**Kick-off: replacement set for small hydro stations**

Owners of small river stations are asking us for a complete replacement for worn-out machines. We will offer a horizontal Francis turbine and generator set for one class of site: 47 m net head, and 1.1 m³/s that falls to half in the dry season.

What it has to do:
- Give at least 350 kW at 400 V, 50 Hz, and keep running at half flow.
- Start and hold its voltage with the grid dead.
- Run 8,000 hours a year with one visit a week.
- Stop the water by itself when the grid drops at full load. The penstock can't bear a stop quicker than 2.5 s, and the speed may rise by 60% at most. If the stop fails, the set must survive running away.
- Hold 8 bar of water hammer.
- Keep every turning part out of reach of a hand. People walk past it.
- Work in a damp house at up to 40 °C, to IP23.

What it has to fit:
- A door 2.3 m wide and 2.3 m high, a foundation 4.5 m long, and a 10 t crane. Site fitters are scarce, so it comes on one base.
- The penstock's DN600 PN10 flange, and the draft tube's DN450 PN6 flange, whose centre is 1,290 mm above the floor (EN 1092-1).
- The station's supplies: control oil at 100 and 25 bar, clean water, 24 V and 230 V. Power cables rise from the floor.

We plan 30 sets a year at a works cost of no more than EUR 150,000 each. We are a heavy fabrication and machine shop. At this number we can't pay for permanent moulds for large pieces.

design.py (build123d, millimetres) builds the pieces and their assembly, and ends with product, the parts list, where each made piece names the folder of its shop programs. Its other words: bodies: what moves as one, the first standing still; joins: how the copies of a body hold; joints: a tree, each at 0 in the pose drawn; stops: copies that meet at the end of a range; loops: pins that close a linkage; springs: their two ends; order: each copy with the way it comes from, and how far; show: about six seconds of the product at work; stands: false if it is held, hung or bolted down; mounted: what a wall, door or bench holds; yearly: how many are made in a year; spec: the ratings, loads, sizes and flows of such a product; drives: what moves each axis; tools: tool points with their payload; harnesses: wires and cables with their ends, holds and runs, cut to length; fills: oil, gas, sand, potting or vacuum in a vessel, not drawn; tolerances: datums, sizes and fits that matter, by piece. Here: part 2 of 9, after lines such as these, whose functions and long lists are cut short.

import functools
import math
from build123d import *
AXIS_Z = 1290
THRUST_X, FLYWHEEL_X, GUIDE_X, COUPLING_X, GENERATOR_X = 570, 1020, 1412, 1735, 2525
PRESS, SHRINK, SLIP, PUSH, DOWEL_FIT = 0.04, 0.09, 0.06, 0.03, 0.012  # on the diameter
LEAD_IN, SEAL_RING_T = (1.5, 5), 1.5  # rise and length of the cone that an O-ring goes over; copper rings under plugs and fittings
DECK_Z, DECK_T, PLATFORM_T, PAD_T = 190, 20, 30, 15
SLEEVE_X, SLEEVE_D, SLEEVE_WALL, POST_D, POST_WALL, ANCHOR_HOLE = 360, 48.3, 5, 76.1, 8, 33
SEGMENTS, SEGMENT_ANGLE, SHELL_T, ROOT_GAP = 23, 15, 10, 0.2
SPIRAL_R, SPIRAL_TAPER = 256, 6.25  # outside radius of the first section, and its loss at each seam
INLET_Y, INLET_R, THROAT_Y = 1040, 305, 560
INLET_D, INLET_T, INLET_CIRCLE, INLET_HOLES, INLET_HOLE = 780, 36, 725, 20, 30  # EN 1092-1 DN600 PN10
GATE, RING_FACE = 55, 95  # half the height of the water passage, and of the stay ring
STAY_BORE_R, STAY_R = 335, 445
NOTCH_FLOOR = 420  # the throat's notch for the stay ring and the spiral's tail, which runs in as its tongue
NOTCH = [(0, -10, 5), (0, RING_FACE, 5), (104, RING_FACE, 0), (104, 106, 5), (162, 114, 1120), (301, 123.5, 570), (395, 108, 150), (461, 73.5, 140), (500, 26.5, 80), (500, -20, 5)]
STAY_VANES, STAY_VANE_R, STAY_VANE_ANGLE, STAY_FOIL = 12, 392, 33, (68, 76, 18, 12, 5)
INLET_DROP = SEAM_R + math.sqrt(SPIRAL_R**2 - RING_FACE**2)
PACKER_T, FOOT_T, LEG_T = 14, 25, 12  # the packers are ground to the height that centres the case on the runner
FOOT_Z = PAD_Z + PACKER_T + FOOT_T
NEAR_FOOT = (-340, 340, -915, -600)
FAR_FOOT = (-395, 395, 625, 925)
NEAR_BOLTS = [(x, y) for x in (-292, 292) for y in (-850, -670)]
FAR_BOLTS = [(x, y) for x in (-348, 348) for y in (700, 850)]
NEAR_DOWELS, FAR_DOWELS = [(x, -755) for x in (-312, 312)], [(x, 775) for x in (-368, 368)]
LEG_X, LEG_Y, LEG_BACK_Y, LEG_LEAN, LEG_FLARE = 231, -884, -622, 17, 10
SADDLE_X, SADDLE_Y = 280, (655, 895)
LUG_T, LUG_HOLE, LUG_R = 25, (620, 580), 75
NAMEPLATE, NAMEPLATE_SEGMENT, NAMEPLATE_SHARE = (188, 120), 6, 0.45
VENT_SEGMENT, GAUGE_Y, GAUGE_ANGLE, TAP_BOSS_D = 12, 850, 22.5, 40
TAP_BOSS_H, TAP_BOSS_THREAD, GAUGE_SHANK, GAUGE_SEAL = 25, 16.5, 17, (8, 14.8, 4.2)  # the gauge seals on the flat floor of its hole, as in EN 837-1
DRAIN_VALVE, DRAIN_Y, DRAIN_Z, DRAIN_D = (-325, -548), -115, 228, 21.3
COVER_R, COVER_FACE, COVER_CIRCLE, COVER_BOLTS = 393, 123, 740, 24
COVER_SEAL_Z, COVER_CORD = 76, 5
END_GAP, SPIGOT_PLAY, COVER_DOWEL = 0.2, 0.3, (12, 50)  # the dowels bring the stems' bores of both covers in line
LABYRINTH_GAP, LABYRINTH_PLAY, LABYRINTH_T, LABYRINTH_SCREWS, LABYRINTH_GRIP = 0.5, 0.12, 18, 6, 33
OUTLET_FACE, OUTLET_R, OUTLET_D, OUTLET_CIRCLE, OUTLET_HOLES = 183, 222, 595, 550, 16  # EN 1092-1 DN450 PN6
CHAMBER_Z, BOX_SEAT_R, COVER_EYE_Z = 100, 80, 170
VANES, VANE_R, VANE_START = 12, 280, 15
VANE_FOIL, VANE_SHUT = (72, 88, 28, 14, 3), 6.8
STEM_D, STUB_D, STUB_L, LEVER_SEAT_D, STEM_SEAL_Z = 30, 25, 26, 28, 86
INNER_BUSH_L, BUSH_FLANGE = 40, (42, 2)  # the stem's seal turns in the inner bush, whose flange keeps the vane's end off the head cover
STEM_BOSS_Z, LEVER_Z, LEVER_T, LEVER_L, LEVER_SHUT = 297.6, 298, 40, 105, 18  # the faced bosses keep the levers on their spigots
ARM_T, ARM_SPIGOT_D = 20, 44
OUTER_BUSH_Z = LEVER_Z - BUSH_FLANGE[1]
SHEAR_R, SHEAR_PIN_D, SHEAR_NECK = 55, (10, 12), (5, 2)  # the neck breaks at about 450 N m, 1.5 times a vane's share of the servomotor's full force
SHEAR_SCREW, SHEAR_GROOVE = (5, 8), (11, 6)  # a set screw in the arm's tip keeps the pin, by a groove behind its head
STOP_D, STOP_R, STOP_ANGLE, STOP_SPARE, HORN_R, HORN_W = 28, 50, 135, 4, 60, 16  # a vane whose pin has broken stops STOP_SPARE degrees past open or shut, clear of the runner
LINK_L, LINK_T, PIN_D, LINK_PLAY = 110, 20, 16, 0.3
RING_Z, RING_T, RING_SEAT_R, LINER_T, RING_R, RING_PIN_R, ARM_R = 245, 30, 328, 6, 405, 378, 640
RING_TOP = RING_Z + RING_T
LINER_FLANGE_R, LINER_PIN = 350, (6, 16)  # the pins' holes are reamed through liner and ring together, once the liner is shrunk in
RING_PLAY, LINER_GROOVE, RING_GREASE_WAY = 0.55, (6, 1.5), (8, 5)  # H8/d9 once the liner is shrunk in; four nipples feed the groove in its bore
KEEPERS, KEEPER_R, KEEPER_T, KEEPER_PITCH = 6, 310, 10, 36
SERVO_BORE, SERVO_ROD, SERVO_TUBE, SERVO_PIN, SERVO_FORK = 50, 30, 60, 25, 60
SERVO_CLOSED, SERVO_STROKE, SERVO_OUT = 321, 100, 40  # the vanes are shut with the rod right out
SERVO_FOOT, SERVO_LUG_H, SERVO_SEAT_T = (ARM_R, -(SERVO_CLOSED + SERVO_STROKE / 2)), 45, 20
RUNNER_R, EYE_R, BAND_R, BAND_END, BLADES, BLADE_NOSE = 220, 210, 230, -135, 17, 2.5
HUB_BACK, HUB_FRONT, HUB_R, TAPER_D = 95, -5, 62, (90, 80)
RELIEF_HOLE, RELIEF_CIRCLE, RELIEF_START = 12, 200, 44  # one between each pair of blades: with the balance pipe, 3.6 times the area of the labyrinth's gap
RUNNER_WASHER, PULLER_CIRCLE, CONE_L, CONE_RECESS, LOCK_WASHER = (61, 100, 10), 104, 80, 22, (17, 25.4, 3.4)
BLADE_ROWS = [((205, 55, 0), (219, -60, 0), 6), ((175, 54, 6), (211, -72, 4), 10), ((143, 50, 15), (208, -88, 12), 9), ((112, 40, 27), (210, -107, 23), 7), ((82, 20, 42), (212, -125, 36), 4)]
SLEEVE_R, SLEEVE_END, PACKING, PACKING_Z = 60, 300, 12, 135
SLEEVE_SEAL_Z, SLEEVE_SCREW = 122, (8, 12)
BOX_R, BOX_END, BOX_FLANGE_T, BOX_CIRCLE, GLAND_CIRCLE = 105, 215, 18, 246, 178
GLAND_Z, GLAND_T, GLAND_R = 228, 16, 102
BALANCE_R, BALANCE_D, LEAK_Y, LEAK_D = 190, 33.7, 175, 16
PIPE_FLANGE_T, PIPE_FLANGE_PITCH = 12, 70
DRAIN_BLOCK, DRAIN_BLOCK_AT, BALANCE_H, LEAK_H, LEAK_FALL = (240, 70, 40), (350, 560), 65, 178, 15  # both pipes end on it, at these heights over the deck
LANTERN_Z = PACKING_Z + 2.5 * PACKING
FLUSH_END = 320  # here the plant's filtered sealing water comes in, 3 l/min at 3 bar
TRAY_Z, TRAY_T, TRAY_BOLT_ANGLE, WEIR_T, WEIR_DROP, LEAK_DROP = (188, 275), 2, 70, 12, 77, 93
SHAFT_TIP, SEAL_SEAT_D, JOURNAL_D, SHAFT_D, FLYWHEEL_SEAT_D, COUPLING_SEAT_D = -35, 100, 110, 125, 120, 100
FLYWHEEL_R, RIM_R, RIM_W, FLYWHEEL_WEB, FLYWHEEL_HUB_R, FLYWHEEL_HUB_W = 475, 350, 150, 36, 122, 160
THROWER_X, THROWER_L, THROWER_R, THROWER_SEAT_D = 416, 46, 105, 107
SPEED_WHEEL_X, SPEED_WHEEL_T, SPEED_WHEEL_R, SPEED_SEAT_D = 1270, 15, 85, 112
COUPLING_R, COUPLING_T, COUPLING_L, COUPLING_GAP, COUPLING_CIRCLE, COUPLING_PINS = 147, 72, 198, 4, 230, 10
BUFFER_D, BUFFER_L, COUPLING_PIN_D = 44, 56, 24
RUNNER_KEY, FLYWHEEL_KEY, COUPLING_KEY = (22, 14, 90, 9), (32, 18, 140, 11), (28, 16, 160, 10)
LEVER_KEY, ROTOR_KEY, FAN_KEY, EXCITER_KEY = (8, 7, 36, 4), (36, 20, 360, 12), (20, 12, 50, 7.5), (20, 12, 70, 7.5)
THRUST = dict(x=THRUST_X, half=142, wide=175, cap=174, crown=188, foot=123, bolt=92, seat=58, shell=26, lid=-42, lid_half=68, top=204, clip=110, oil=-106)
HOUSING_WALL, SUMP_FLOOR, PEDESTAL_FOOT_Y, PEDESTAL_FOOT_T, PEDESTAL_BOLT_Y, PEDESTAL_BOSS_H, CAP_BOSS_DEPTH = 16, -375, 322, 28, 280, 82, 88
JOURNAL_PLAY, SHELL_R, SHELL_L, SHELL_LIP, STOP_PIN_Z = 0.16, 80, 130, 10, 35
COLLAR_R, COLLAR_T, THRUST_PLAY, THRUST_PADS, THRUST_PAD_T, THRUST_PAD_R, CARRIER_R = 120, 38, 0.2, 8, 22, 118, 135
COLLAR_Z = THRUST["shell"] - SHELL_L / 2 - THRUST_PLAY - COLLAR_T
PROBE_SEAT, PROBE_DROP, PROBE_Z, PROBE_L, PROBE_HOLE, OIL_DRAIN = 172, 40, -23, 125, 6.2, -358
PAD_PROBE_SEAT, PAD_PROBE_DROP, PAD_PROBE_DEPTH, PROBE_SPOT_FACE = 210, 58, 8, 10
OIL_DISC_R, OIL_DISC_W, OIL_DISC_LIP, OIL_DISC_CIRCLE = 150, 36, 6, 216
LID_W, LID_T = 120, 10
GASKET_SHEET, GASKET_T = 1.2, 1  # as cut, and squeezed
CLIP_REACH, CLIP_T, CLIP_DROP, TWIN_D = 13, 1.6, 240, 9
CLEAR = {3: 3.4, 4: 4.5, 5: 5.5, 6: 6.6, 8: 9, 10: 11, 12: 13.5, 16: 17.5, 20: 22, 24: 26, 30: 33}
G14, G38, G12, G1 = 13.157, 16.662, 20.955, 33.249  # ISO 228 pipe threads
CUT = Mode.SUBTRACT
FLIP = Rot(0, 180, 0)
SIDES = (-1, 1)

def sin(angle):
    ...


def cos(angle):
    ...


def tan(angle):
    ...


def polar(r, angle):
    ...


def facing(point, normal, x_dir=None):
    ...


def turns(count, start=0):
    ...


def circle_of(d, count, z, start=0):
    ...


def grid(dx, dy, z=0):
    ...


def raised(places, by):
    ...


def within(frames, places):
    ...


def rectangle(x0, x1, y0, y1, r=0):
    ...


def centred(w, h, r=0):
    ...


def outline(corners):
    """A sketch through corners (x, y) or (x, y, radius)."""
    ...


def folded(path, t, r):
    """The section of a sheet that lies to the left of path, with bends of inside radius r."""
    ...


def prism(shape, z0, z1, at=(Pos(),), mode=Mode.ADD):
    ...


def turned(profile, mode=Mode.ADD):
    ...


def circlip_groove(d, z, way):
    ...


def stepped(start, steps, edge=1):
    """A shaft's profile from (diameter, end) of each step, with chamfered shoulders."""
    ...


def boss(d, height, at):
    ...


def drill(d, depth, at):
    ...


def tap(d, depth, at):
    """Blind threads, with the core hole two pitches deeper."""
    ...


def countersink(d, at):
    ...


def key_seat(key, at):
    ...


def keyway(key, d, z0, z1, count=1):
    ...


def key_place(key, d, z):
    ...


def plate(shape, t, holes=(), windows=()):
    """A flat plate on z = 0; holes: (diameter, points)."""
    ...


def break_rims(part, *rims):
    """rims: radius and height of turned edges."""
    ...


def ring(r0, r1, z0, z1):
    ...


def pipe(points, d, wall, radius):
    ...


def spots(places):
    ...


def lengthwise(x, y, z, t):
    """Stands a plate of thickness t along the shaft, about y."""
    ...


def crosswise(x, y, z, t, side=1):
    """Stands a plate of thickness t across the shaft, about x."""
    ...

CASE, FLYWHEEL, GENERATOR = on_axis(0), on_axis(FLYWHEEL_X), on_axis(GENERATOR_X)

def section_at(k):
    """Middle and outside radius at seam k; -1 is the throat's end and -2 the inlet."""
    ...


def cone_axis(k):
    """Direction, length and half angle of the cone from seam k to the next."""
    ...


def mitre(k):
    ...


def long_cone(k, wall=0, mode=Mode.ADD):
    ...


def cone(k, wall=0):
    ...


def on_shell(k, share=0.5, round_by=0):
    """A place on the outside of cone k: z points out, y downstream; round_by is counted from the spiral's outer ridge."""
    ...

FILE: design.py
def at_seam(k, seam, round_by):
    """A place on the edge of cone k, which is cut square: one of its corners touches the mitre, and the weld fills the V."""
    place, plane = on_shell(k, 0.5, round_by), mitre(seam)
    skins = [(plane.origin - skin.position).dot(plane.z_dir) for skin in (place, place * Pos(0, 0, -SHELL_T))]
    return place * Pos(0, min(skins, key=abs) / place.y_axis.direction.dot(plane.z_dir))


def landing(k, seam):
    """The angle round cone k at which its inner skin is drawn down on the stay ring."""
    angle = 135
    for _ in range(4):
        inner = (at_seam(k, seam, angle) * Pos(0, 0, -SHELL_T)).position.Z / sin(angle)
        angle = 180 - math.degrees(math.asin((RING_FACE - PRESS) / inner))
    return angle


def scribed(corners, t, place, cones, holes=()):
    """A plate whose edge is cut square, to where it first meets the shell."""
    shape = outline(corners)
    for k in cones:
        shell = place.inverse() * CASE * cone(k)
        for z in (0, t / 2, t):
            for face in (Pos(0, 0, -z) * shell).solid().intersect(Face.make_rect(6000, 6000)) or ():
                shape -= face
    rim = shape.faces().sort_by_distance((*corners[0][:2], 0))[0].outer_wire().order_edges()
    rim = [Edge.make_spline([edge @ (k / 12) for k in range(13)]) if edge.geom_type == GeomType.HYPERBOLA else edge for edge in rim]
    return plate(Face(Wire(rim)), t, holes)


TAP_BOSSES = [on_shell(VENT_SEGMENT), on_shell(-2, (INLET_Y - GAUGE_Y) / (INLET_Y - THROAT_Y), 180 - GAUGE_ANGLE)]
LEG_FRONT = facing((0, LEG_Y, FOOT_Z), (0, -cos(LEG_LEAN), sin(LEG_LEAN)), (1, 0, 0))
LEG_SIDES = [facing((side * LEG_X, 0, FOOT_Z), (cos(LEG_FLARE), 0, side * sin(LEG_FLARE)), (0, 1, 0)) * Pos(0, 0, min(side, 0) * LEG_T) for side in (1, -1)]
SADDLE_SIDES = [crosswise(side * (SADDLE_X + LEG_T / 2), 0, FOOT_Z, LEG_T) for side in (1, -1)]
SADDLES = [lengthwise(0, y, FOOT_Z, LEG_T) for y in SADDLE_Y]
LUGS = [crosswise(0, 0, AXIS_Z, LUG_T, side) for side in SIDES]
SERVO_LUG = CASE * Pos(*SERVO_FOOT, RING_Z)
SERVO_SEAT = Pos(RING_Z + RING_T / 2, ARM_R, AXIS_Z + SERVO_FOOT[1] - SERVO_LUG_H - SERVO_SEAT_T)
SERVO_GUSSET = lengthwise(0, ARM_R, AXIS_Z - INLET_DROP, RING_T)
NAMEPLATE_SEAT = CASE * on_shell(NAMEPLATE_SEGMENT, NAMEPLATE_SHARE)
NAMEPLATE_SCREWS = grid(NAMEPLATE[0] - 22, NAMEPLATE[1] - 14)
DRAIN_TOP = AXIS_Z + cone(0, SHELL_T).solid().find_intersection_points(Axis((DRAIN_Y, -AXIS_Z, 0), (0, 1, 0)))[0][0].Y


def seam_face(k, seam):
    places = [at_seam(k, seam, angle) for angle in range(-168, 169, 12)]
    return Face.make_surface_from_curves(*(Edge.make_spline([place.position for place in raised(places, z)]) for z in (SHELL_T, -2 * SHELL_T)))


def make_shell_segment(k):
    a, b = (at_seam(k, seam, landing(k, seam)) * Pos(0, 0, -SHELL_T) for seam in (k, k + 1))
    along = b.position - a.position
    beyond = along.cross(a.z_axis.direction + b.z_axis.direction)
    with BuildPart(mode=Mode.PRIVATE) as offcut:
        prism(centred(400, 3 * SHELL_T), 0, 2.5 * SHELL_T, [facing(a.position + along / 2, beyond * -beyond.Z, along)])
    with BuildPart() as segment:
        long_cone(k)
        long_cone(k, SHELL_T, CUT)
        add([offcut.part, offcut.part.mirror(Plane.XY)], mode=CUT)
        split(segment.solids().sort_by(SortBy.VOLUME)[-1], seam_face(k, k), Keep.TOP)
        split(bisect_by=seam_face(k, k + 1), keep=Keep.BOTTOM)
        if k == VENT_SEGMENT:
            drill(TAP_BOSS_D, 3 * SHELL_T, TAP_BOSSES[:1])
        if k == 0:
            drill(DRAIN_D, 2 * SPIRAL_R, [facing((DRAIN_Y, -INLET_DROP, 0), (0, 1, 0))])
    return segment.part


@functools.cache
def make_right_throat():
    with BuildPart() as throat:
        long_cone(-1)
        long_cone(-1, SHELL_T, CUT)
        split(bisect_by=mitre(-1), keep=Keep.TOP)
        split(bisect_by=Plane.XY, keep=Keep.TOP)
        extrude(Plane.XZ * outline(NOTCH), NOTCH_FLOOR, dir=(0, -1, 0), mode=CUT)
        split(bisect_by=seam_face(-1, 0), keep=Keep.BOTTOM)
    return throat.part


def make_left_throat():
    with BuildPart() as throat:
        mirror(make_right_throat(), Plane.XY)
    return throat.part


def make_inlet_cone():
    with BuildPart() as inlet:
        add(cone(-2))
        add(cone(-2, SHELL_T), mode=CUT)
        prism(rectangle(THROAT_Y, INLET_Y, -INLET_DROP, 0), -ROOT_GAP / 2, ROOT_GAP / 2, mode=CUT)  # the welded seam
        drill(TAP_BOSS_D, 3 * SHELL_T, TAP_BOSSES[1:])
    return inlet.part


def make_inlet_flange():
    bore, face_r, face_h = INLET_R - SHELL_T, 342.5, 4
    with BuildPart() as flange:
        turned([(bore, 0), (INLET_D / 2, 0), (INLET_D / 2, INLET_T - face_h), (face_r, INLET_T - face_h), (face_r, INLET_T), (bore, INLET_T)])
        break_rims(flange, (INLET_D / 2, 0), (INLET_D / 2, INLET_T - face_h), (face_r, INLET_T), (bore, INLET_T))
        drill(INLET_HOLE, INLET_T, circle_of(INLET_CIRCLE, INLET_HOLES, INLET_T, 180 / INLET_HOLES))
    return flange.part


def cover_bolts(z):
    return circle_of(COVER_CIRCLE, COVER_BOLTS, z, 180 / COVER_BOLTS)


def cover_dowels(z):
    return circle_of(COVER_CIRCLE, 2, z)


def forcing_holes():  # four of the cover's own bolts, screwed in here, push it off its spigot
    drill(16, COVER_FACE - RING_FACE, circle_of(COVER_CIRCLE, 4, COVER_FACE, 45))


def make_stay_ring():
    with BuildPart() as stay:
        turned([(STAY_BORE_R, GATE), (STAY_R, GATE, 8), (STAY_R, RING_FACE), (STAY_BORE_R + 2, RING_FACE), (STAY_BORE_R, RING_FACE - 5)])
        tap(16, 26, cover_bolts(RING_FACE))
        drill(COVER_DOWEL[0], 24, cover_dowels(RING_FACE))
    return stay.part


def foil(nose, tail, t, nose_t, tail_t):
    """A vane's section: its tail points along +x."""
    shoulder = 1 - nose + nose_t / 2 - 2
    with BuildSketch(mode=Mode.PRIVATE) as sketch:
        with BuildLine():
            for side in SIDES:
                ThreePointArc((tail, side * tail_t / 2), (0, side * t / 2), (shoulder, side * nose_t / 2))
            ThreePointArc((shoulder, nose_t / 2), (-nose, 0), (shoulder, -nose_t / 2))
            Line((tail, -tail_t / 2), (tail, tail_t / 2))
        make_face()
    return sketch.sketch


def make_stay_vane():
    with BuildPart() as vane:
        prism(foil(*STAY_FOIL), -GATE, GATE)
    return vane.part


def make_near_foot():
    return plate(rectangle(*NEAR_FOOT), FOOT_T, [(CLEAR[30], NEAR_BOLTS), (16, NEAR_DOWELS)])


def make_far_foot():
    return plate(rectangle(*FAR_FOOT), FOOT_T, [(CLEAR[30], FAR_BOLTS), (16, FAR_DOWELS)])


def make_near_packer():
    return plate(rectangle(*(edge + side * 4 for edge, side in zip(NEAR_FOOT, 2 * SIDES))), PACKER_T, [(CLEAR[30], NEAR_BOLTS), (CLEAR[20], NEAR_DOWELS)])


def make_far_packer():
    return plate(rectangle(*(edge + side * 4 for edge, side in zip(FAR_FOOT, 2 * SIDES))), PACKER_T, [(CLEAR[30], FAR_BOLTS), (CLEAR[20], FAR_DOWELS)])


def make_leg_front():
    low, height = LEG_X + LEG_T, 720
    high = low - height * cos(LEG_LEAN) * tan(LEG_FLARE)
    return scribed([(-low, 0), (low, 0), (high, height), (-high, height)], LEG_T, LEG_FRONT, (3, 4))


def make_leg_side():
    height, front = 700, LEG_Y + LEG_T * sin(LEG_FLARE) * tan(LEG_LEAN)
    return scribed([(front, 0), (LEG_BACK_Y, 0), (LEG_BACK_Y, height), (front + height * cos(LEG_FLARE) * tan(LEG_LEAN), height)], LEG_T, LEG_SIDES[0], (2, 3, 4))


def make_leg_back():
    height = 580
    high = LEG_X - height * tan(LEG_FLARE)
    return scribed([(-LEG_X, 0), (LEG_X, 0), (high, height), (-high, height)], LEG_T, lengthwise(0, LEG_BACK_Y - LEG_T, FOOT_Z, LEG_T), (2, 3, 4), [(160, [(0, 170)])])


def make_saddle_side():
    return scribed(rectangle(SADDLE_Y[0] - LEG_T, SADDLE_Y[1] + LEG_T, 0, AXIS_Z - INLET_DROP - FOOT_Z), LEG_T, SADDLE_SIDES[0], (-2,))


def make_front_saddle():
    return scribed(rectangle(-SADDLE_X, SADDLE_X, 0, 290), LEG_T, SADDLES[0], (-2,))


def make_back_saddle():
    return scribed(rectangle(-SADDLE_X, SADDLE_X, 0, 260), LEG_T, SADDLES[1], (-2,), [(50, [(0, 50)])])


def lifting_lug(place, cones, hole):
    x, y = hole[0] + LUG_R, hole[1] + LUG_R
    return scribed([(x, y, LUG_R), (x - 400, y - 12), (x - 300, y - 300), (x + 18, y - 400)], LUG_T, place, cones, [(40, [hole])])


def make_near_lug():
    return lifting_lug(LUGS[0], range(7, 11), LUG_HOLE)


def make_far_lug():
    return lifting_lug(LUGS[1], range(12, 18), (LUG_HOLE[0] - 65, LUG_HOLE[1] - 45))


def make_servo_lug():
    r = SERVO_PIN - 1
    return plate([(r, r, r - 1), (-r, r, r - 1), (-r, -28), (-40, -SERVO_LUG_H), (40, -SERVO_LUG_H), (r, -28)], RING_T, [(SERVO_PIN, [(0, 0)])])


def make_servo_seat():
    return plate(centred(80, 100, 8), SERVO_SEAT_T)


def make_servo_gusset():
    x, top = SERVO_SEAT.position.X, SERVO_SEAT.position.Z - AXIS_Z + INLET_DROP
    return scribed([(x + 55, top), (x - 45, top), (x - 45, 10), (x + 45, 10)], RING_T, SERVO_GUSSET, (-2,))


def make_tapping_boss():
    with BuildPart() as part:
        turned(rectangle(4, TAP_BOSS_D / 2, -SHELL_T, TAP_BOSS_H))
        tap(G12, TAP_BOSS_THREAD, [Pos(0, 0, TAP_BOSS_H)])
    return part.part


def make_nameplate_holder():
    t, half = 3, NAMEPLATE[0] / 2 + 2
    r = section_at(NAMEPLATE_SEGMENT)[1] - SPIRAL_TAPER * (NAMEPLATE_SHARE - NAMEPLATE[1] / 2 / cone_axis(NAMEPLATE_SEGMENT)[1])
    leg = math.sqrt(r**2 - (half - t) ** 2) - r
    with BuildPart() as holder:
        prism(folded([(half, leg), (half, t), (-half, t), (-half, leg)], t, t), -NAMEPLATE[1] / 2, NAMEPLATE[1] / 2, [Rot(90, 0, 0)])
        drill(4, t, raised(NAMEPLATE_SCREWS, t))
    return holder.part


def make_turbine_nameplate():
    return plate(centred(*NAMEPLATE, 3), 1, [(CLEAR[4], spots(NAMEPLATE_SCREWS))])


DRAIN_RUN = dict(points=[(0, DRAIN_Y, DRAIN_TOP), (0, DRAIN_Y, DRAIN_Z), (0, DRAIN_VALVE[1], DRAIN_Z), (DRAIN_VALVE[0] + 24, DRAIN_VALVE[1], DRAIN_Z)], d=DRAIN_D, wall=2.6, radius=55)


def make_drain_pipe():
    return pipe(**DRAIN_RUN)


# Covers and guide apparatus


def meet(a, ra, b, rb):
    """The point ra from a and rb from b, to the left of the way from a to b."""
    a, b = Vector(a), Vector(b)
    way, gap = (b - a).normalized(), (b - a).length
    along = (ra**2 - rb**2 + gap**2) / (2 * gap)
    return a + way * along + Vector(-way.Y, way.X) * math.sqrt(ra**2 - along**2)


def bearing_of(way):
    return math.degrees(math.atan2(way.Y, way.X))


def arm_end(out):
    return meet((0, 0), ARM_R, SERVO_FOOT, SERVO_CLOSED + out)


PIVOT = Vector(VANE_R, 0)
RING_PIN_ANGLE = bearing_of(meet((0, 0), RING_PIN_R, PIVOT + Vector(polar(LEVER_L, LEVER_SHUT)), LINK_L)) - bearing_of(arm_end(SERVO_STROKE))


def linkage(out):
    """Angles of cylinder, ring, link and lever with the rod so far out."""
    turn = bearing_of(arm_end(out))
    pin = Vector(polar(RING_PIN_R, RING_PIN_ANGLE + turn))
    knee = meet(pin, LINK_L, PIVOT, LEVER_L)
    return dict(cylinder=bearing_of(arm_end(out) - Vector(SERVO_FOOT)), ring=turn, link=bearing_of(knee - pin), lever=bearing_of(knee - PIVOT))


POSE = linkage(SERVO_OUT)
LEVER_TO_TAIL = -90 - VANE_SHUT - LEVER_SHUT
STEMS = circle_of(2 * VANE_R, VANES, 0, VANE_START)
VANE_FRAMES = [CASE * stem * Rot(0, 0, POSE["lever"] - 90) for stem in STEMS]  # key and lever point along +y
RING_FRAME = CASE * Rot(0, 0, POSE["ring"])
RING_PINS = circle_of(2 * RING_PIN_R, VANES, RING_TOP, VANE_START + RING_PIN_ANGLE)
LINK_FRAMES = [RING_FRAME * pin * Pos(0, 0, LINK_PLAY) * Rot(0, 0, POSE["link"] - POSE["ring"] - RING_PIN_ANGLE) for pin in RING_PINS]
SERVO_FRAME = CASE * Pos(*SERVO_FOOT, RING_Z + RING_T / 2) * Rot(0, 0, POSE["cylinder"]) * Rot(90, 0, 0)
SERVO_PINS = [SERVO_LUG * Pos(0, 0, RING_T / 2), RING_FRAME * Pos(ARM_R, 0, RING_Z + RING_T / 2)]
LINER_PINS = [place * FLIP for place in circle_of(RING_SEAT_R + LINER_T + LINER_FLANGE_R, 2, RING_Z, 45)]
RING_NIPPLES = within(turns(4, 52), [facing((RING_R, 0, RING_Z + RING_T / 2), (1, 0, 0))])
KEEPER_FRAMES = circle_of(2 * KEEPER_R, KEEPERS, RING_TOP + END_GAP)
KEEPER_SCREWS = [Pos(0, side * KEEPER_PITCH / 2) for side in SIDES]
LEVER_KEY_AT = key_place(LEVER_KEY, LEVER_SEAT_D, LEVER_Z + LEVER_T / 2)
BALANCE_PORT = Pos(0, -BALANCE_R, COVER_FACE)
PIPE_FLANGE_BOLTS = [Pos(side * PIPE_FLANGE_PITCH / 2, 0) for side in SIDES]
FLUSH_PORT = facing((BOX_R - 2, 0, LANTERN_Z), (1, 0, 0))
LEAK_PORT = Pos(0, -LEAK_DROP, TRAY_Z[1] + WEIR_T)
TRAY_BOLTS = [Rot(0, 0, 270 + side * TRAY_BOLT_ANGLE) * facing((BOX_R, 0, TRAY_Z[0] + 12), (1, 0, 0)) for side in SIDES]
WATER_FACE = GATE + END_GAP
INNER_BUSH_Z = GATE + END_GAP / 2 + BUSH_FLANGE[1]
LEVER_OPEN = linkage(0)["lever"]
STOP_FRAMES = within(STEMS, [Rot(0, 0, STOP_ANGLE)])
COVER_GROOVE_R = STAY_BORE_R - 0.8 * COVER_CORD


def cover_rim():
    """Spigot with its O-ring groove, and bolting flange."""
    r, a, b = STAY_BORE_R - SPIGOT_PLAY / 2, COVER_SEAL_Z - 3, COVER_SEAL_Z + 3
    return [(r - 1, WATER_FACE), (r, WATER_FACE + 3), (r, a), (COVER_GROOVE_R, a), (COVER_GROOVE_R, b), (r, b), (r, RING_FACE), (COVER_R, RING_FACE), (COVER_R, COVER_FACE)]


def labyrinth_screws(r, z):
    """They go in from the water side, outside the running face of radius r."""
    return [place * FLIP for place in circle_of(2 * r + LABYRINTH_T + 4, LABYRINTH_SCREWS, z, 30)]


def make_head_cover():
    seat, inside, shoulder, top = RUNNER_R + LABYRINTH_T, 292, 346, RING_TOP + END_GAP
    eye = facing((0, RING_SEAT_R - 2, COVER_EYE_Z), (0, 1, 0))
    with BuildPart() as cover:
        turned([(BOX_SEAT_R, CHAMBER_Z), (RUNNER_R + 4, CHAMBER_Z), (RUNNER_R + 4, RING_FACE), (seat, RING_FACE), (seat, WATER_FACE), *cover_rim(),
                (RING_SEAT_R - 6, COVER_FACE, 10), (RING_SEAT_R - 6, RING_Z - 40), (shoulder, RING_Z - 18), (shoulder, RING_Z - END_GAP), (RING_SEAT_R - RING_PLAY / 2, RING_Z - END_GAP),
                (RING_SEAT_R - RING_PLAY / 2, top - 2), (RING_SEAT_R - 2, top), (inside, top), (inside, COVER_FACE), (BOX_SEAT_R + LEAD_IN[0], COVER_FACE), (BOX_SEAT_R, COVER_FACE - LEAD_IN[1])])
        boss(60, STEM_BOSS_Z - COVER_FACE, raised(STEMS, COVER_FACE))
        boss(STOP_D, LEVER_Z + LEVER_T - COVER_FACE, within(STOP_FRAMES, [Pos(STOP_R, 0, COVER_FACE)]))  # the vanes' stops
        prism(rectangle(0, STOP_R, -10, 10), COVER_FACE, STEM_BOSS_Z - 6, STOP_FRAMES)
        boss(40, -10, [eye])
        prism([(150, COVER_FACE), (VANE_R - 20, COVER_FACE), (VANE_R - 20, RING_Z), (150, COVER_FACE + 15)], -9, 9, [turn * Rot(90, 0, 0) for turn in turns(4, 45)])
        drill(STEM_D + 0.2, STEM_BOSS_Z, raised(STEMS, STEM_BOSS_Z))
        drill(BUSH_FLANGE[0] + 1, BUSH_FLANGE[1], raised(STEMS, LEVER_Z))
        drill(STEM_D + 4, 26, raised(STEMS, OUTER_BUSH_Z))
        drill(STEM_D + 4, INNER_BUSH_L + 1, raised(STEMS, WATER_FACE + INNER_BUSH_L + 1))
        drill(BUSH_FLANGE[0] + 1, BUSH_FLANGE[1], raised(STEMS, INNER_BUSH_Z))
        drill(CLEAR[16], COVER_FACE - RING_FACE, cover_bolts(COVER_FACE))
        drill(COVER_DOWEL[0], COVER_FACE - RING_FACE, cover_dowels(COVER_FACE))
        forcing_holes()
        tap(6, 14, labyrinth_screws(RUNNER_R, RING_FACE))
        tap(10, 20, within(KEEPER_FRAMES, KEEPER_SCREWS))
        tap(12, 15, circle_of(BOX_CIRCLE, 6, COVER_FACE, 30))
        drill(28, COVER_FACE - CHAMBER_Z, [BALANCE_PORT])
        tap(10, 16, within([BALANCE_PORT], PIPE_FLANGE_BOLTS))
        tap(16, 27, [eye])  # for a lifting eye
    return cover.part


def make_outlet_cover():
    seat, neck, throat, flange = BAND_R + LABYRINTH_T, 258, 3 - BAND_END, OUTLET_FACE - 26
    with BuildPart() as cover:
        turned([(OUTLET_R, OUTLET_FACE), (EYE_R + 1, throat), (BAND_R + 4, throat), (BAND_R + 4, CHAMBER_Z), (seat, CHAMBER_Z), (seat, WATER_FACE), *cover_rim(),
                (STAY_BORE_R + 5, COVER_FACE), (STAY_BORE_R - 15, CHAMBER_Z, 8), (neck + 8, CHAMBER_Z, 8), (neck, flange, 5), (OUTLET_D / 2, flange), (OUTLET_D / 2, OUTLET_FACE)])
        break_rims(cover, (OUTLET_R, OUTLET_FACE), (OUTLET_D / 2, OUTLET_FACE), (OUTLET_D / 2, flange), (COVER_R, COVER_FACE))
        drill(STUB_D + 3, 28, raised(STEMS, WATER_FACE + 28))
        drill(CLEAR[16], COVER_FACE - RING_FACE, cover_bolts(COVER_FACE))
        drill(COVER_DOWEL[0], COVER_FACE - RING_FACE, cover_dowels(COVER_FACE))
        forcing_holes()
        tap(6, 14, labyrinth_screws(BAND_R, CHAMBER_Z))
        drill(20, OUTLET_FACE - flange, circle_of(OUTLET_CIRCLE, OUTLET_HOLES, OUTLET_FACE, 180 / OUTLET_HOLES))
        tap(12, 22, [facing((0, OUTLET_D / 2, COVER_EYE_Z), (0, 1, 0))])  # for a lifting eye
    return cover.part


def seated_ring(r0, r1, z0, z1):
    """Goes into its seat with the end z1 first."""
    turned([(r0, z0), (r1, z0), (r1, z1 - 3), (r1 - 1, z1), (r0, z1)])


def labyrinth(r, floor):
    """A wearing part: its seat centres it, and screws hold it."""
    with BuildPart() as part:
        seated_ring(r + LABYRINTH_GAP, r + LABYRINTH_T - LABYRINTH_PLAY / 2, WATER_FACE, floor)
        for z in range(GATE + 7, floor - 8, 9):
            turned(rectangle(r, r + 4, z, z + 4), CUT)
        drill(CLEAR[6], floor - WATER_FACE, labyrinth_screws(r, WATER_FACE))
        drill(11, floor - LABYRINTH_GRIP - WATER_FACE, labyrinth_screws(r, WATER_FACE))
    return part.part


def make_crown_labyrinth():
    return labyrinth(RUNNER_R, RING_FACE)


def make_band_labyrinth():
    return labyrinth(BAND_R, CHAMBER_Z)


def make_guide_vane():
    top = LEVER_Z + LEVER_T + END_GAP / 2  # the cap is screwed down on it
    with BuildPart() as vane:
        prism(foil(*VANE_FOIL), -GATE, GATE, [Rot(0, 0, LEVER_TO_TAIL + 90)])
        turned(stepped(-GATE - STUB_L, [(STUB_D - SLIP, 2 - GATE)]))
        turned([(0, GATE), ((STEM_D - SLIP) / 2, GATE), *stepped(GATE, [(STEM_D - SLIP, LEVER_Z + 0.1), (LEVER_SEAT_D - 0.02, top)], 0.4)[3:]])
        turned(rectangle(STEM_D / 2 - 2.3, STEM_D, STEM_SEAL_Z - 2, STEM_SEAL_Z + 2), CUT)
        key_seat(LEVER_KEY, LEVER_KEY_AT)
        tap(10, 24, [Pos(0, 0, top)])
    return vane.part


def crank(hub, tip, length):
    """The outline round two eyes of these radii; the second lies along +y."""
    lean = math.degrees(math.asin((hub - tip) / length))
    (x0, y0), (x1, y1) = polar(hub, lean), polar(tip, lean)
    with BuildSketch(mode=Mode.PRIVATE) as sketch:
        with BuildLine():
            ThreePointArc((-x0, y0), (0, -hub), (x0, y0))
            Line((x0, y0), (x1, length + y1))
            ThreePointArc((x1, length + y1), (0, length + tip), (-x1, length + y1))
            Line((-x1, length + y1), (-x0, y0))
        make_face()
    return sketch.sketch


SHEAR_SCREW_AT = facing((0, SHEAR_R + SHEAR_GROOVE[0] / 2 + SHEAR_SCREW[1], LEVER_T - ARM_T / 2), (0, 1, 0))


def make_vane_arm():  # keyed to the stem; its two horns straddle a stop on the head cover
    free, fork = LEVER_SHUT - LEVER_OPEN + 2 * STOP_SPARE, Rot(0, 0, 90 + STOP_ANGLE - (LEVER_SHUT + LEVER_OPEN) / 2)
    with BuildPart() as arm:
        with BuildSketch(Plane.XY.offset(LEVER_T - ARM_T)):
            add(crank(32, 14, SHEAR_R))
            for side in SIDES:
                add(fork * Rot(0, 0, side * free / 2) * Pos(HORN_R / 2, side * (STOP_D + HORN_W) / 2) * outline(centred(HORN_R, HORN_W, 4)))
            offset(amount=4)
            offset(amount=-4)
        extrude(amount=ARM_T)
        boss(ARM_SPIGOT_D - SLIP, LEVER_T - ARM_T, [Pos()])
        drill(LEVER_SEAT_D, LEVER_T, [Pos(0, 0, LEVER_T)])
        drill(SHEAR_PIN_D[1], ARM_T, [Pos(0, SHEAR_R, LEVER_T)])
        drill(SHEAR_SCREW[0], SHEAR_SCREW[1] + 2, raised([SHEAR_SCREW_AT], 1))
        keyway(LEVER_KEY, LEVER_SEAT_D, 0, LEVER_T)
    return arm.part


def make_vane_lever():  # it rides on the arm's spigot and turns the arm by the shear pin alone
    return plate(crank(32, 19, LEVER_L), LEVER_T - ARM_T, [(ARM_SPIGOT_D, [(0, 0)]), (SHEAR_PIN_D[0], [(0, SHEAR_R)]), (PIN_D, [(0, LEVER_L)])])


def make_lever_cap():
    return ring(CLEAR[10] / 2, 22, 0, 6)


def make_vane_link():
    with BuildPart() as link:
        with BuildSketch():
            SlotCenterPoint((LINK_L / 2, 0), (LINK_L, 0), 34)
        extrude(amount=LINK_T)
        drill(PIN_D + 2, LINK_T, [Pos(x, 0, LINK_T) for x in (0, LINK_L)])
    return link.part


def make_link_pin():
    head = LINK_T + 2 * LINK_PLAY
    with BuildPart() as pin:
        turned(stepped(-28, [(14 + PRESS, 0), (PIN_D - SLIP, head), (24, head + 6)], 0.5))
    return pin.part


def make_lever_pin():
    top = LEVER_T - ARM_T
    with BuildPart() as pin:
        turned(stepped(RING_TOP + 2 - LEVER_Z, [(PIN_D - SLIP, 0), (PIN_D + PRESS, top), (22, top + 5)], 0.5))
    return pin.part


def make_shear_pin():  # breaks at its neck if a vane jams, so that the others still shut; it is pushed in by hand and kept by a set screw
    (low, high), (neck, width), joint = SHEAR_PIN_D, SHEAR_NECK, LEVER_T - ARM_T
    with BuildPart() as pin:
        turned(stepped(0, [(low - PUSH, joint - width / 2), (neck, joint + width / 2), (high - PUSH, LEVER_T), (17, LEVER_T + 5)], 0.5))
        turned(rectangle(SHEAR_GROOVE[0] / 2, high, *(LEVER_T - (ARM_T - side * SHEAR_GROOVE[1]) / 2 for side in SIDES)), CUT)
    return pin.part

def make_regulating_ring():
    r = SERVO_PIN - 1
    with BuildPart() as part:
        boss(2 * RING_R, RING_T, [Pos(0, 0, RING_Z)])
        prism([(RING_PIN_R, -85), (ARM_R - 50, -r), (ARM_R + r, -r, r - 1), (ARM_R + r, r, r - 1), (ARM_R - 50, r), (RING_PIN_R, 85)], RING_Z, RING_TOP)
        drill(2 * (RING_SEAT_R + LINER_T), RING_T, [Pos(0, 0, RING_TOP)])
        drill(2 * LINER_FLANGE_R + 1, LINER_T, [Pos(0, 0, RING_Z + LINER_T)])
        drill(LINER_PIN[0], RING_T, LINER_PINS)
        drill(14, RING_T, RING_PINS)
        tap(G14, 9, RING_NIPPLES)
        drill(RING_GREASE_WAY[0], RING_R - RING_SEAT_R, RING_NIPPLES)
        drill(SERVO_PIN, RING_T, [Pos(ARM_R, 0, RING_TOP)])
    return part.part


def make_ring_liner():  # its flange runs on the head cover's shoulder
    with BuildPart() as liner:
        seated_ring(RING_SEAT_R, RING_SEAT_R + LINER_T + SHRINK / 2, RING_Z, RING_TOP)
        turned(rectangle(RING_SEAT_R, LINER_FLANGE_R, RING_Z, RING_Z + LINER_T))
        drill(LINER_PIN[0], LINER_T, LINER_PINS)
        turned(rectangle(RING_SEAT_R, RING_SEAT_R + LINER_GROOVE[1], *(RING_Z + (RING_T + side * LINER_GROOVE[0]) / 2 for side in SIDES)), CUT)
        drill(RING_GREASE_WAY[1], RING_R - RING_SEAT_R, RING_NIPPLES)
    return liner.part


def make_ring_keeper():
    return plate(rectangle(-16, 38, -32, 32, 5), KEEPER_T, [(CLEAR[10], spots(KEEPER_SCREWS))])


def make_servo_pin():
    end, d = SERVO_FORK / 2 + 0.5, SERVO_PIN - SLIP
    with BuildPart() as pin:
        turned(stepped(-end - 6, [(d, -RING_T / 2), (SERVO_PIN + PRESS, end), (34, end + 6)]))
        circlip_groove(SERVO_PIN, -end, -1)
    return pin.part


# Runner and shaft seal

CROWN_LINE = [(HUB_R, HUB_FRONT), (108, GATE, 130), (RUNNER_R, GATE)]
BAND_LINE = [(BAND_R, -GATE - 0.5), (EYE_R, -GATE - 0.5, 19), (EYE_R, BAND_END)]
RUNNER_KEY_D, TAPER_START = sum(TAPER_D) / 2, (TAPER_D[1] / 2 + 0.15, HUB_FRONT + 3)
SLEEVE_SCREWS = within(turns(2), [facing((0, SLEEVE_R, SLEEVE_END - 10), (0, 1, 0))])


def make_runner_crown():
    with BuildPart() as crown:
        turned([TAPER_START, (TAPER_START[0], HUB_FRONT), *CROWN_LINE, (RUNNER_R, HUB_BACK), (RUNNER_R - 16, HUB_BACK), (RUNNER_R - 20, GATE + 20, 6), (80, GATE + 20, 8), (74, HUB_BACK), (TAPER_D[0] / 2, HUB_BACK)])
        keyway(RUNNER_KEY, RUNNER_KEY_D, HUB_FRONT, HUB_BACK, len(RUNNER_KEYS_AT))
        tap(12, 24, [place * FLIP for place in circle_of(PULLER_CIRCLE, 4, HUB_FRONT, 45)])  # for the puller
        drill(RELIEF_HOLE, HUB_BACK, circle_of(RELIEF_CIRCLE, BLADES, HUB_BACK, RELIEF_START))
    return crown.part


def make_runner_band():
    with BuildPart() as band:
        turned([*BAND_LINE, (BAND_R, BAND_END)])
    return band.part


def make_runner_blade():
    ends = [[Vector(*polar(r, wrap), z) for r, z, wrap in row[:2]] for row in BLADE_ROWS]
    middles = [(a + b) / 2 for a, b in ends]
    with BuildPart() as blade:
        for k, (crown, band) in enumerate(ends):
            span = (crown - band).normalized()
            flow = middles[min(k + 1, len(ends) - 1)] - middles[max(k - 1, 0)]
            with BuildSketch(Plane(middles[k] + span * 5, x_dir=span, z_dir=flow - span * flow.dot(span))):
                Rectangle((crown - band).length + 22, BLADE_ROWS[k][2])
        loft()
        fillet(blade.faces().sort_by_distance(middles[0])[0].edges().sort_by(SortBy.LENGTH)[-2:], BLADE_NOSE)
        turned([*CROWN_LINE, (BAND_R, GATE - 1), *BAND_LINE, (HUB_R, BAND_END)], Mode.INTERSECT)
    return blade.part


def flat_washer(bore, outside, t):
    return ring(bore / 2, outside / 2, 0, t)


def make_runner_washer():  # through it the nut draws the crown up the taper, and carries the water's thrust
    return flat_washer(*RUNNER_WASHER)


def make_runner_cone():
    tip, room, step = HUB_FRONT - CONE_L, RUNNER_WASHER[1] / 2 + 1, HUB_FRONT - RUNNER_WASHER[2] - 1
    with BuildPart() as part:
        turned([(HUB_R, HUB_FRONT), (HUB_R - 10, HUB_FRONT - 32, 60), (24, tip, 8), (0, tip), (0, SHAFT_TIP - 2), (42, SHAFT_TIP - 2), (42, step), (room, step), (room, HUB_FRONT)])
        drill(CLEAR[16], -tip, [Pos()])
        drill(26, CONE_RECESS, [Pos(0, 0, tip + CONE_RECESS)])
    return part.part


def make_shaft_sleeve():  # a wearing part: it slides on, and two set screws in dimples of the shaft drive it
    with BuildPart() as sleeve:
        turned([(SEAL_SEAT_D / 2, CHAMBER_Z), (SLEEVE_R - 1, CHAMBER_Z), (SLEEVE_R, CHAMBER_Z + 3), (SLEEVE_R, SLEEVE_END), (SEAL_SEAT_D / 2 + 1, SLEEVE_END), (SEAL_SEAT_D / 2, SLEEVE_END - 2)])
        turned(rectangle(0, SEAL_SEAT_D / 2 + 2.4, SLEEVE_SEAL_Z - 2, SLEEVE_SEAL_Z + 2), CUT)
        drill(*SLEEVE_SCREW, SLEEVE_SCREWS)
        tap(5, 10, [place * FLIP for place in circle_of(SLEEVE_R + SEAL_SEAT_D / 2, 3, CHAMBER_Z, 90)])  # for the puller, on the runner's side
    return sleeve.part


def make_seal_box():
    spigot, flange, top = BOX_SEAT_R - SLIP / 2, BOX_CIRCLE / 2 + 17, COVER_FACE + BOX_FLANGE_T
    with BuildPart() as box:
        turned([(SLEEVE_R + 0.5, CHAMBER_Z + 2), (spigot - 1, CHAMBER_Z + 2), (spigot, CHAMBER_Z + 5), (spigot, COVER_FACE), (flange, COVER_FACE), (flange, top), (BOX_R, top, 3),
                (BOX_R, BOX_END), (SLEEVE_R + PACKING, BOX_END), (SLEEVE_R + PACKING, PACKING_Z), (SLEEVE_R + 0.5, PACKING_Z)])
        turned(rectangle(BOX_SEAT_R - 2.4, BOX_SEAT_R, COVER_FACE - 12, COVER_FACE - 8), CUT)
        drill(CLEAR[12], BOX_FLANGE_T, circle_of(BOX_CIRCLE, 6, top, 30))
        tap(12, 22, circle_of(GLAND_CIRCLE, 4, BOX_END, 45))
        drill(30, 5, raised([FLUSH_PORT], 5))
        tap(G38, 15, [FLUSH_PORT])
        drill(8, BOX_R - SLEEVE_R, [FLUSH_PORT])
        tap(6, 12, TRAY_BOLTS)
    return box.part


def make_lantern_ring():
    inside, outside = SLEEVE_R + 0.5, SLEEVE_R + PACKING - 0.1
    with BuildPart() as lantern:
        turned(rectangle(inside, outside, 0, PACKING))
        turned(rectangle(outside - 3, outside, 3, PACKING - 3), CUT)
        drill(4, PACKING + 2, [turn * facing((outside, 0, PACKING / 2), (1, 0, 0)) for turn in turns(4)])
    return lantern.part


def make_gland():
    nose, r, top = PACKING_Z + 5 * PACKING, SLEEVE_R + PACKING - 0.1, GLAND_Z + GLAND_T
    with BuildPart() as gland:
        turned([(SLEEVE_R + 0.5, nose), (r, nose), (r, GLAND_Z), (GLAND_R, GLAND_Z), (GLAND_R, top), (SLEEVE_R + 0.5, top)])
        drill(CLEAR[12], GLAND_T, circle_of(GLAND_CIRCLE, 4, top, 45))
    return gland.part


def make_drip_tray():  # it catches what the packing lets through, for the leak pipe
    with BuildPart() as tray:
        add(rolled(BOX_R, BOX_R + TRAY_T, 185, 170, *TRAY_Z))
        drill(CLEAR[6], 2 * TRAY_T, raised(TRAY_BOLTS, TRAY_T))
    return tray.part


def make_tray_weir():
    with BuildPart() as weir:
        with BuildSketch():
            Circle(BOX_R + TRAY_T)
            split(bisect_by=Plane.XZ.offset(WEIR_DROP), keep=Keep.TOP)
        extrude(amount=WEIR_T)
        drill(G38, WEIR_T, [Pos(0, -LEAK_DROP, WEIR_T)])
    return weir.part


def pipe_flange(d, t=PIPE_FLANGE_T):
    with BuildPart() as flange:
        with BuildSketch():
            SlotOverall(PIPE_FLANGE_PITCH + 34, 50)
            Circle(d / 2, mode=CUT)
        extrude(amount=t)
        drill(CLEAR[10], t, raised(PIPE_FLANGE_BOLTS, t))
    return flange.part


def make_balance_flange():
    return pipe_flange(BALANCE_D)


def make_leak_flange():
    return pipe_flange(LEAK_D)


def make_pipe_gasket():
    return pipe_flange(28, GASKET_SHEET)


def make_drain_block():  # the plant's lines screw in from outside: G1 to the draft tube, G1/2 to the drainage pit
    height, width, t = DRAIN_BLOCK
    with BuildPart() as block:
        prism(rectangle(0, height, -width / 2, width / 2), -t, 0)
        for h, bore, port in ((BALANCE_H, 28, G1), (LEAK_H, 12, G12)):
            drill(bore, t, [Pos(h, 0)])
            tap(port, 20, [Pos(h, 0, -t) * FLIP])
            tap(10, 16, within([Pos(h, 0)], PIPE_FLANGE_BOLTS))
    return block.part


def to_drain_block(h, leg):
    """The last leg of a pipe, which meets the block along the shaft."""
    return [(DRAIN_BLOCK_AT[1], DECK_Z + h - AXIS_Z, DRAIN_BLOCK_AT[0] - back) for back in (leg, 2)]


BALANCE_RUN = dict(points=[(0, -BALANCE_R, COVER_FACE + 2), (0, -BALANCE_R, SLEEVE_X), (0, DECK_Z + BALANCE_H - AXIS_Z, SLEEVE_X), *to_drain_block(BALANCE_H, 170)], d=BALANCE_D, wall=3.2, radius=70)
FLUSH_RUN = dict(points=[(BOX_R + 8 + SEAL_RING_T, 0, LANTERN_Z), (LEAK_Y, 0, LANTERN_Z), (LEAK_Y, 0, SLEEVE_X), (FLUSH_END, 0, SLEEVE_X)], d=LEAK_D, wall=2, radius=32)
LEAK_RUN = FLUSH_RUN | dict(points=[(0, -LEAK_DROP, LEAK_PORT.position.Z + 10 + SEAL_RING_T), (0, -LEAK_DROP, SLEEVE_X), (LEAK_Y, -LEAK_DROP - LEAK_Y * tan(10), SLEEVE_X),
                                    (LEAK_Y, DECK_Z + LEAK_H + LEAK_FALL - AXIS_Z, SLEEVE_X), *to_drain_block(LEAK_H, 90)])


def make_balance_pipe():
    return pipe(**BALANCE_RUN)


def make_flush_pipe():
    return pipe(**FLUSH_RUN)


def make_leak_pipe():
    return pipe(**LEAK_RUN)


# Shaft line

HALF_FACE = COUPLING_GAP / 2
HUB_END = HALF_FACE + COUPLING_L
RUNNER_KEYS_AT = within(turns(2), [key_place(RUNNER_KEY, RUNNER_KEY_D, (HUB_BACK + HUB_FRONT) / 2)])
FLYWHEEL_KEY_AT = key_place(FLYWHEEL_KEY, FLYWHEEL_SEAT_D, FLYWHEEL_X)
TURBINE_KEY_AT = key_place(COUPLING_KEY, COUPLING_SEAT_D, COUPLING_X - HALF_FACE - COUPLING_L / 2)
GENERATOR_KEY_AT = key_place(COUPLING_KEY, COUPLING_SEAT_D, COUPLING_X + HALF_FACE + COUPLING_L / 2 - GENERATOR_X)
COUPLING_HOLES = circle_of(COUPLING_CIRCLE, COUPLING_PINS, 0)
OIL_DISC_SCREWS = circle_of(OIL_DISC_CIRCLE, 4, 0, 45)


def make_turbine_shaft():
    collar, hub = THRUST_X + COLLAR_Z, FLYWHEEL_X + FLYWHEEL_HUB_W / 2
    nose = [*stepped(SHAFT_TIP, [(60, HUB_FRONT)])[:3], (30, HUB_FRONT - 1), (28, HUB_FRONT - 1), (28, HUB_FRONT + 3), TAPER_START, (TAPER_D[0] / 2 + 0.15, HUB_BACK + 3)]  # M60 x 2 and taper 1:10
    seat = [((SEAL_SEAT_D - SLIP) / 2 - LEAD_IN[0], HUB_BACK + 3), ((SEAL_SEAT_D - SLIP) / 2, HUB_BACK + 3 + LEAD_IN[1])]
    steps = [(SEAL_SEAT_D - SLIP, SLEEVE_END), (THROWER_SEAT_D - 2, THROWER_X - THROWER_L), (THROWER_SEAT_D + SHRINK, THROWER_X), (JOURNAL_D - JOURNAL_PLAY, collar), (2 * COLLAR_R - 2 * SLIP, collar + COLLAR_T), (JOURNAL_D - JOURNAL_PLAY, THRUST_X + THRUST["half"] + 12),
             (SHAFT_D, hub - FLYWHEEL_HUB_W), (FLYWHEEL_SEAT_D + SHRINK, hub - 5), (116, hub - 1), (FLYWHEEL_SEAT_D, hub + 28), (116, SPEED_WHEEL_X),
             (SPEED_SEAT_D + SHRINK, SPEED_WHEEL_X + SPEED_WHEEL_T + 3), (JOURNAL_D - JOURNAL_PLAY, COUPLING_X - HUB_END), (COUPLING_SEAT_D + PRESS, COUPLING_X - HALF_FACE - 1)]
    with BuildPart() as shaft:
        turned(nose + seat + stepped(HUB_BACK + 3, steps)[3:])
        drill(SLEEVE_SCREW[0] + 0.2, SLEEVE_SCREW[1], SLEEVE_SCREWS)
        for key, place in (*((RUNNER_KEY, place) for place in RUNNER_KEYS_AT), (FLYWHEEL_KEY, FLYWHEEL_KEY_AT), (COUPLING_KEY, TURBINE_KEY_AT)):
            key_seat(key, place)
        tap(16, 30, [Pos(0, 0, SHAFT_TIP) * FLIP])
        tap(6, 12, raised(OIL_DISC_SCREWS, collar + COLLAR_T))
    return shaft.part


def make_oil_disc():  # it dips in the sump and carries oil up to the scraper
    front, bore = OIL_DISC_LIP - OIL_DISC_W, OIL_DISC_CIRCLE / 2 - 12
    with BuildPart() as disc:
        turned([(bore, 0), (COLLAR_R, 0), (COLLAR_R, front + 2), (COLLAR_R + 1, front), (OIL_DISC_R, front), (OIL_DISC_R, OIL_DISC_LIP), (bore, OIL_DISC_LIP)])
        countersink(6, raised(OIL_DISC_SCREWS, OIL_DISC_LIP))
    return disc.part


def make_water_thrower():
    with BuildPart() as thrower:
        turned([(THROWER_SEAT_D / 2, 0), (THROWER_R, 0), (THROWER_R, -3), (70, -10, 5), (70, -THROWER_L, 2), (THROWER_SEAT_D / 2, -THROWER_L)])
    return thrower.part


def make_flywheel():
    web, rim, hub = FLYWHEEL_WEB / 2, RIM_W / 2, FLYWHEEL_HUB_W / 2
    half = [(FLYWHEEL_SEAT_D / 2, hub, 0), (FLYWHEEL_HUB_R, hub, 4), (FLYWHEEL_HUB_R + 4, web, 12), (RIM_R - 6, web, 20), (RIM_R, rim, 10), (FLYWHEEL_R, rim, 4)]
    with BuildPart() as wheel:
        turned(half + [(r, -z, corner) for r, z, corner in half[::-1]])
        drill(40, FLYWHEEL_WEB, circle_of(560, 2, web, -62))
        keyway(FLYWHEEL_KEY, FLYWHEEL_SEAT_D, -hub, hub)
    return wheel.part


def make_speed_wheel():
    with BuildPart() as wheel:
        turned([(SPEED_SEAT_D / 2, 2), (SPEED_SEAT_D / 2 + 1, 0), (SPEED_WHEEL_R, 0), (SPEED_WHEEL_R, SPEED_WHEEL_T), (SPEED_SEAT_D / 2, SPEED_WHEEL_T)])
        prism(centred(20, 22, 3), 0, SPEED_WHEEL_T, circle_of(2 * SPEED_WHEEL_R, 12, 0, 15), CUT)
    return wheel.part


def coupling_half(hub_r, hole):
    back, bore = HALF_FACE + COUPLING_T, COUPLING_SEAT_D / 2
    with BuildPart() as half:
        turned([(bore, HALF_FACE), (COUPLING_R, HALF_FACE, 2), (COUPLING_R, back, 3), (hub_r, back, 6), (hub_r, HUB_END, 3), (bore + 1, HUB_END), (bore, HUB_END - 2)])
        drill(hole, COUPLING_T, raised(COUPLING_HOLES, back))
        keyway(COUPLING_KEY, COUPLING_SEAT_D, 0, HUB_END)
    return half.part


def make_turbine_coupling():
    return coupling_half(88, 20)


def make_generator_coupling():
    return coupling_half(78, BUFFER_D)


def make_coupling_pin():
    back = -HALF_FACE - COUPLING_T
    with BuildPart() as pin:
        turned(stepped(back - 22, [(16, back + 3), (19.98, -HALF_FACE), (COUPLING_PIN_D, HALF_FACE + BUFFER_L + 2), (BUFFER_D - 6, HALF_FACE + BUFFER_L + 10)]))
    return pin.part


# Pedestal bearings: split castings with ring-oiled white-metal shells


def on_side(out, y, z):
    return facing((out, y, z), (math.copysign(1, out), 0, 0), (0, 0, -math.copysign(1, out)))


def on_top(x, y, z):
    return facing((x, y, z), (0, 1, 0), (0, 0, 1))


def cap_bolts(size, y):
    return [on_top(i * (size["wide"] + 12), y, j * size["bolt"]) for i in SIDES for j in SIDES]


def cap_dowels(size, y):
    return [on_top(side * (size["wide"] + 14), y, 0) for side in SIDES]


def lid_seat(size):
    return on_top(0, size["top"], size["lid"])


def lid_screws(size):
    return grid(2 * size["lid_half"] - 30, LID_W - 30)


def stop_pin(z, r):
    """In the cap, so that the lower halves roll out round the shaft."""
    return Rot(0, 0, 180) * on_top(0, -r, z)


def probe_seat(size):
    return on_side(PROBE_SEAT, -PROBE_DROP, size["shell"] + PROBE_Z)


def probe_hole(d, r, probe, frame=Pos()):
    """It meets a rim of radius r aslant, and so starts on a spot face; frame: where the piece lies."""
    floor = math.floor(math.sqrt(r**2 - (PROBE_SPOT_FACE / 2 - probe.position.Y) ** 2))
    drill(PROBE_SPOT_FACE, probe.position.X - floor, [frame.inverse() * probe])
    drill(d, PROBE_L, [frame.inverse() * probe])


def gauge_seat(size):
    return on_side(size["wide"], size["oil"], size["shell"])


def drain_seat(size):
    return on_side(size["wide"] + 12, OIL_DRAIN, 0)


def clip_seat(size):
    return on_side(size["wide"], -CLIP_DROP, size["clip"])


def breather_seat(size):
    return facing((*polar((size["cap"] + size["crown"]) / 2 + 8, 50), size["half"] - HOUSING_WALL - 20), (*polar(1, 50), 0))
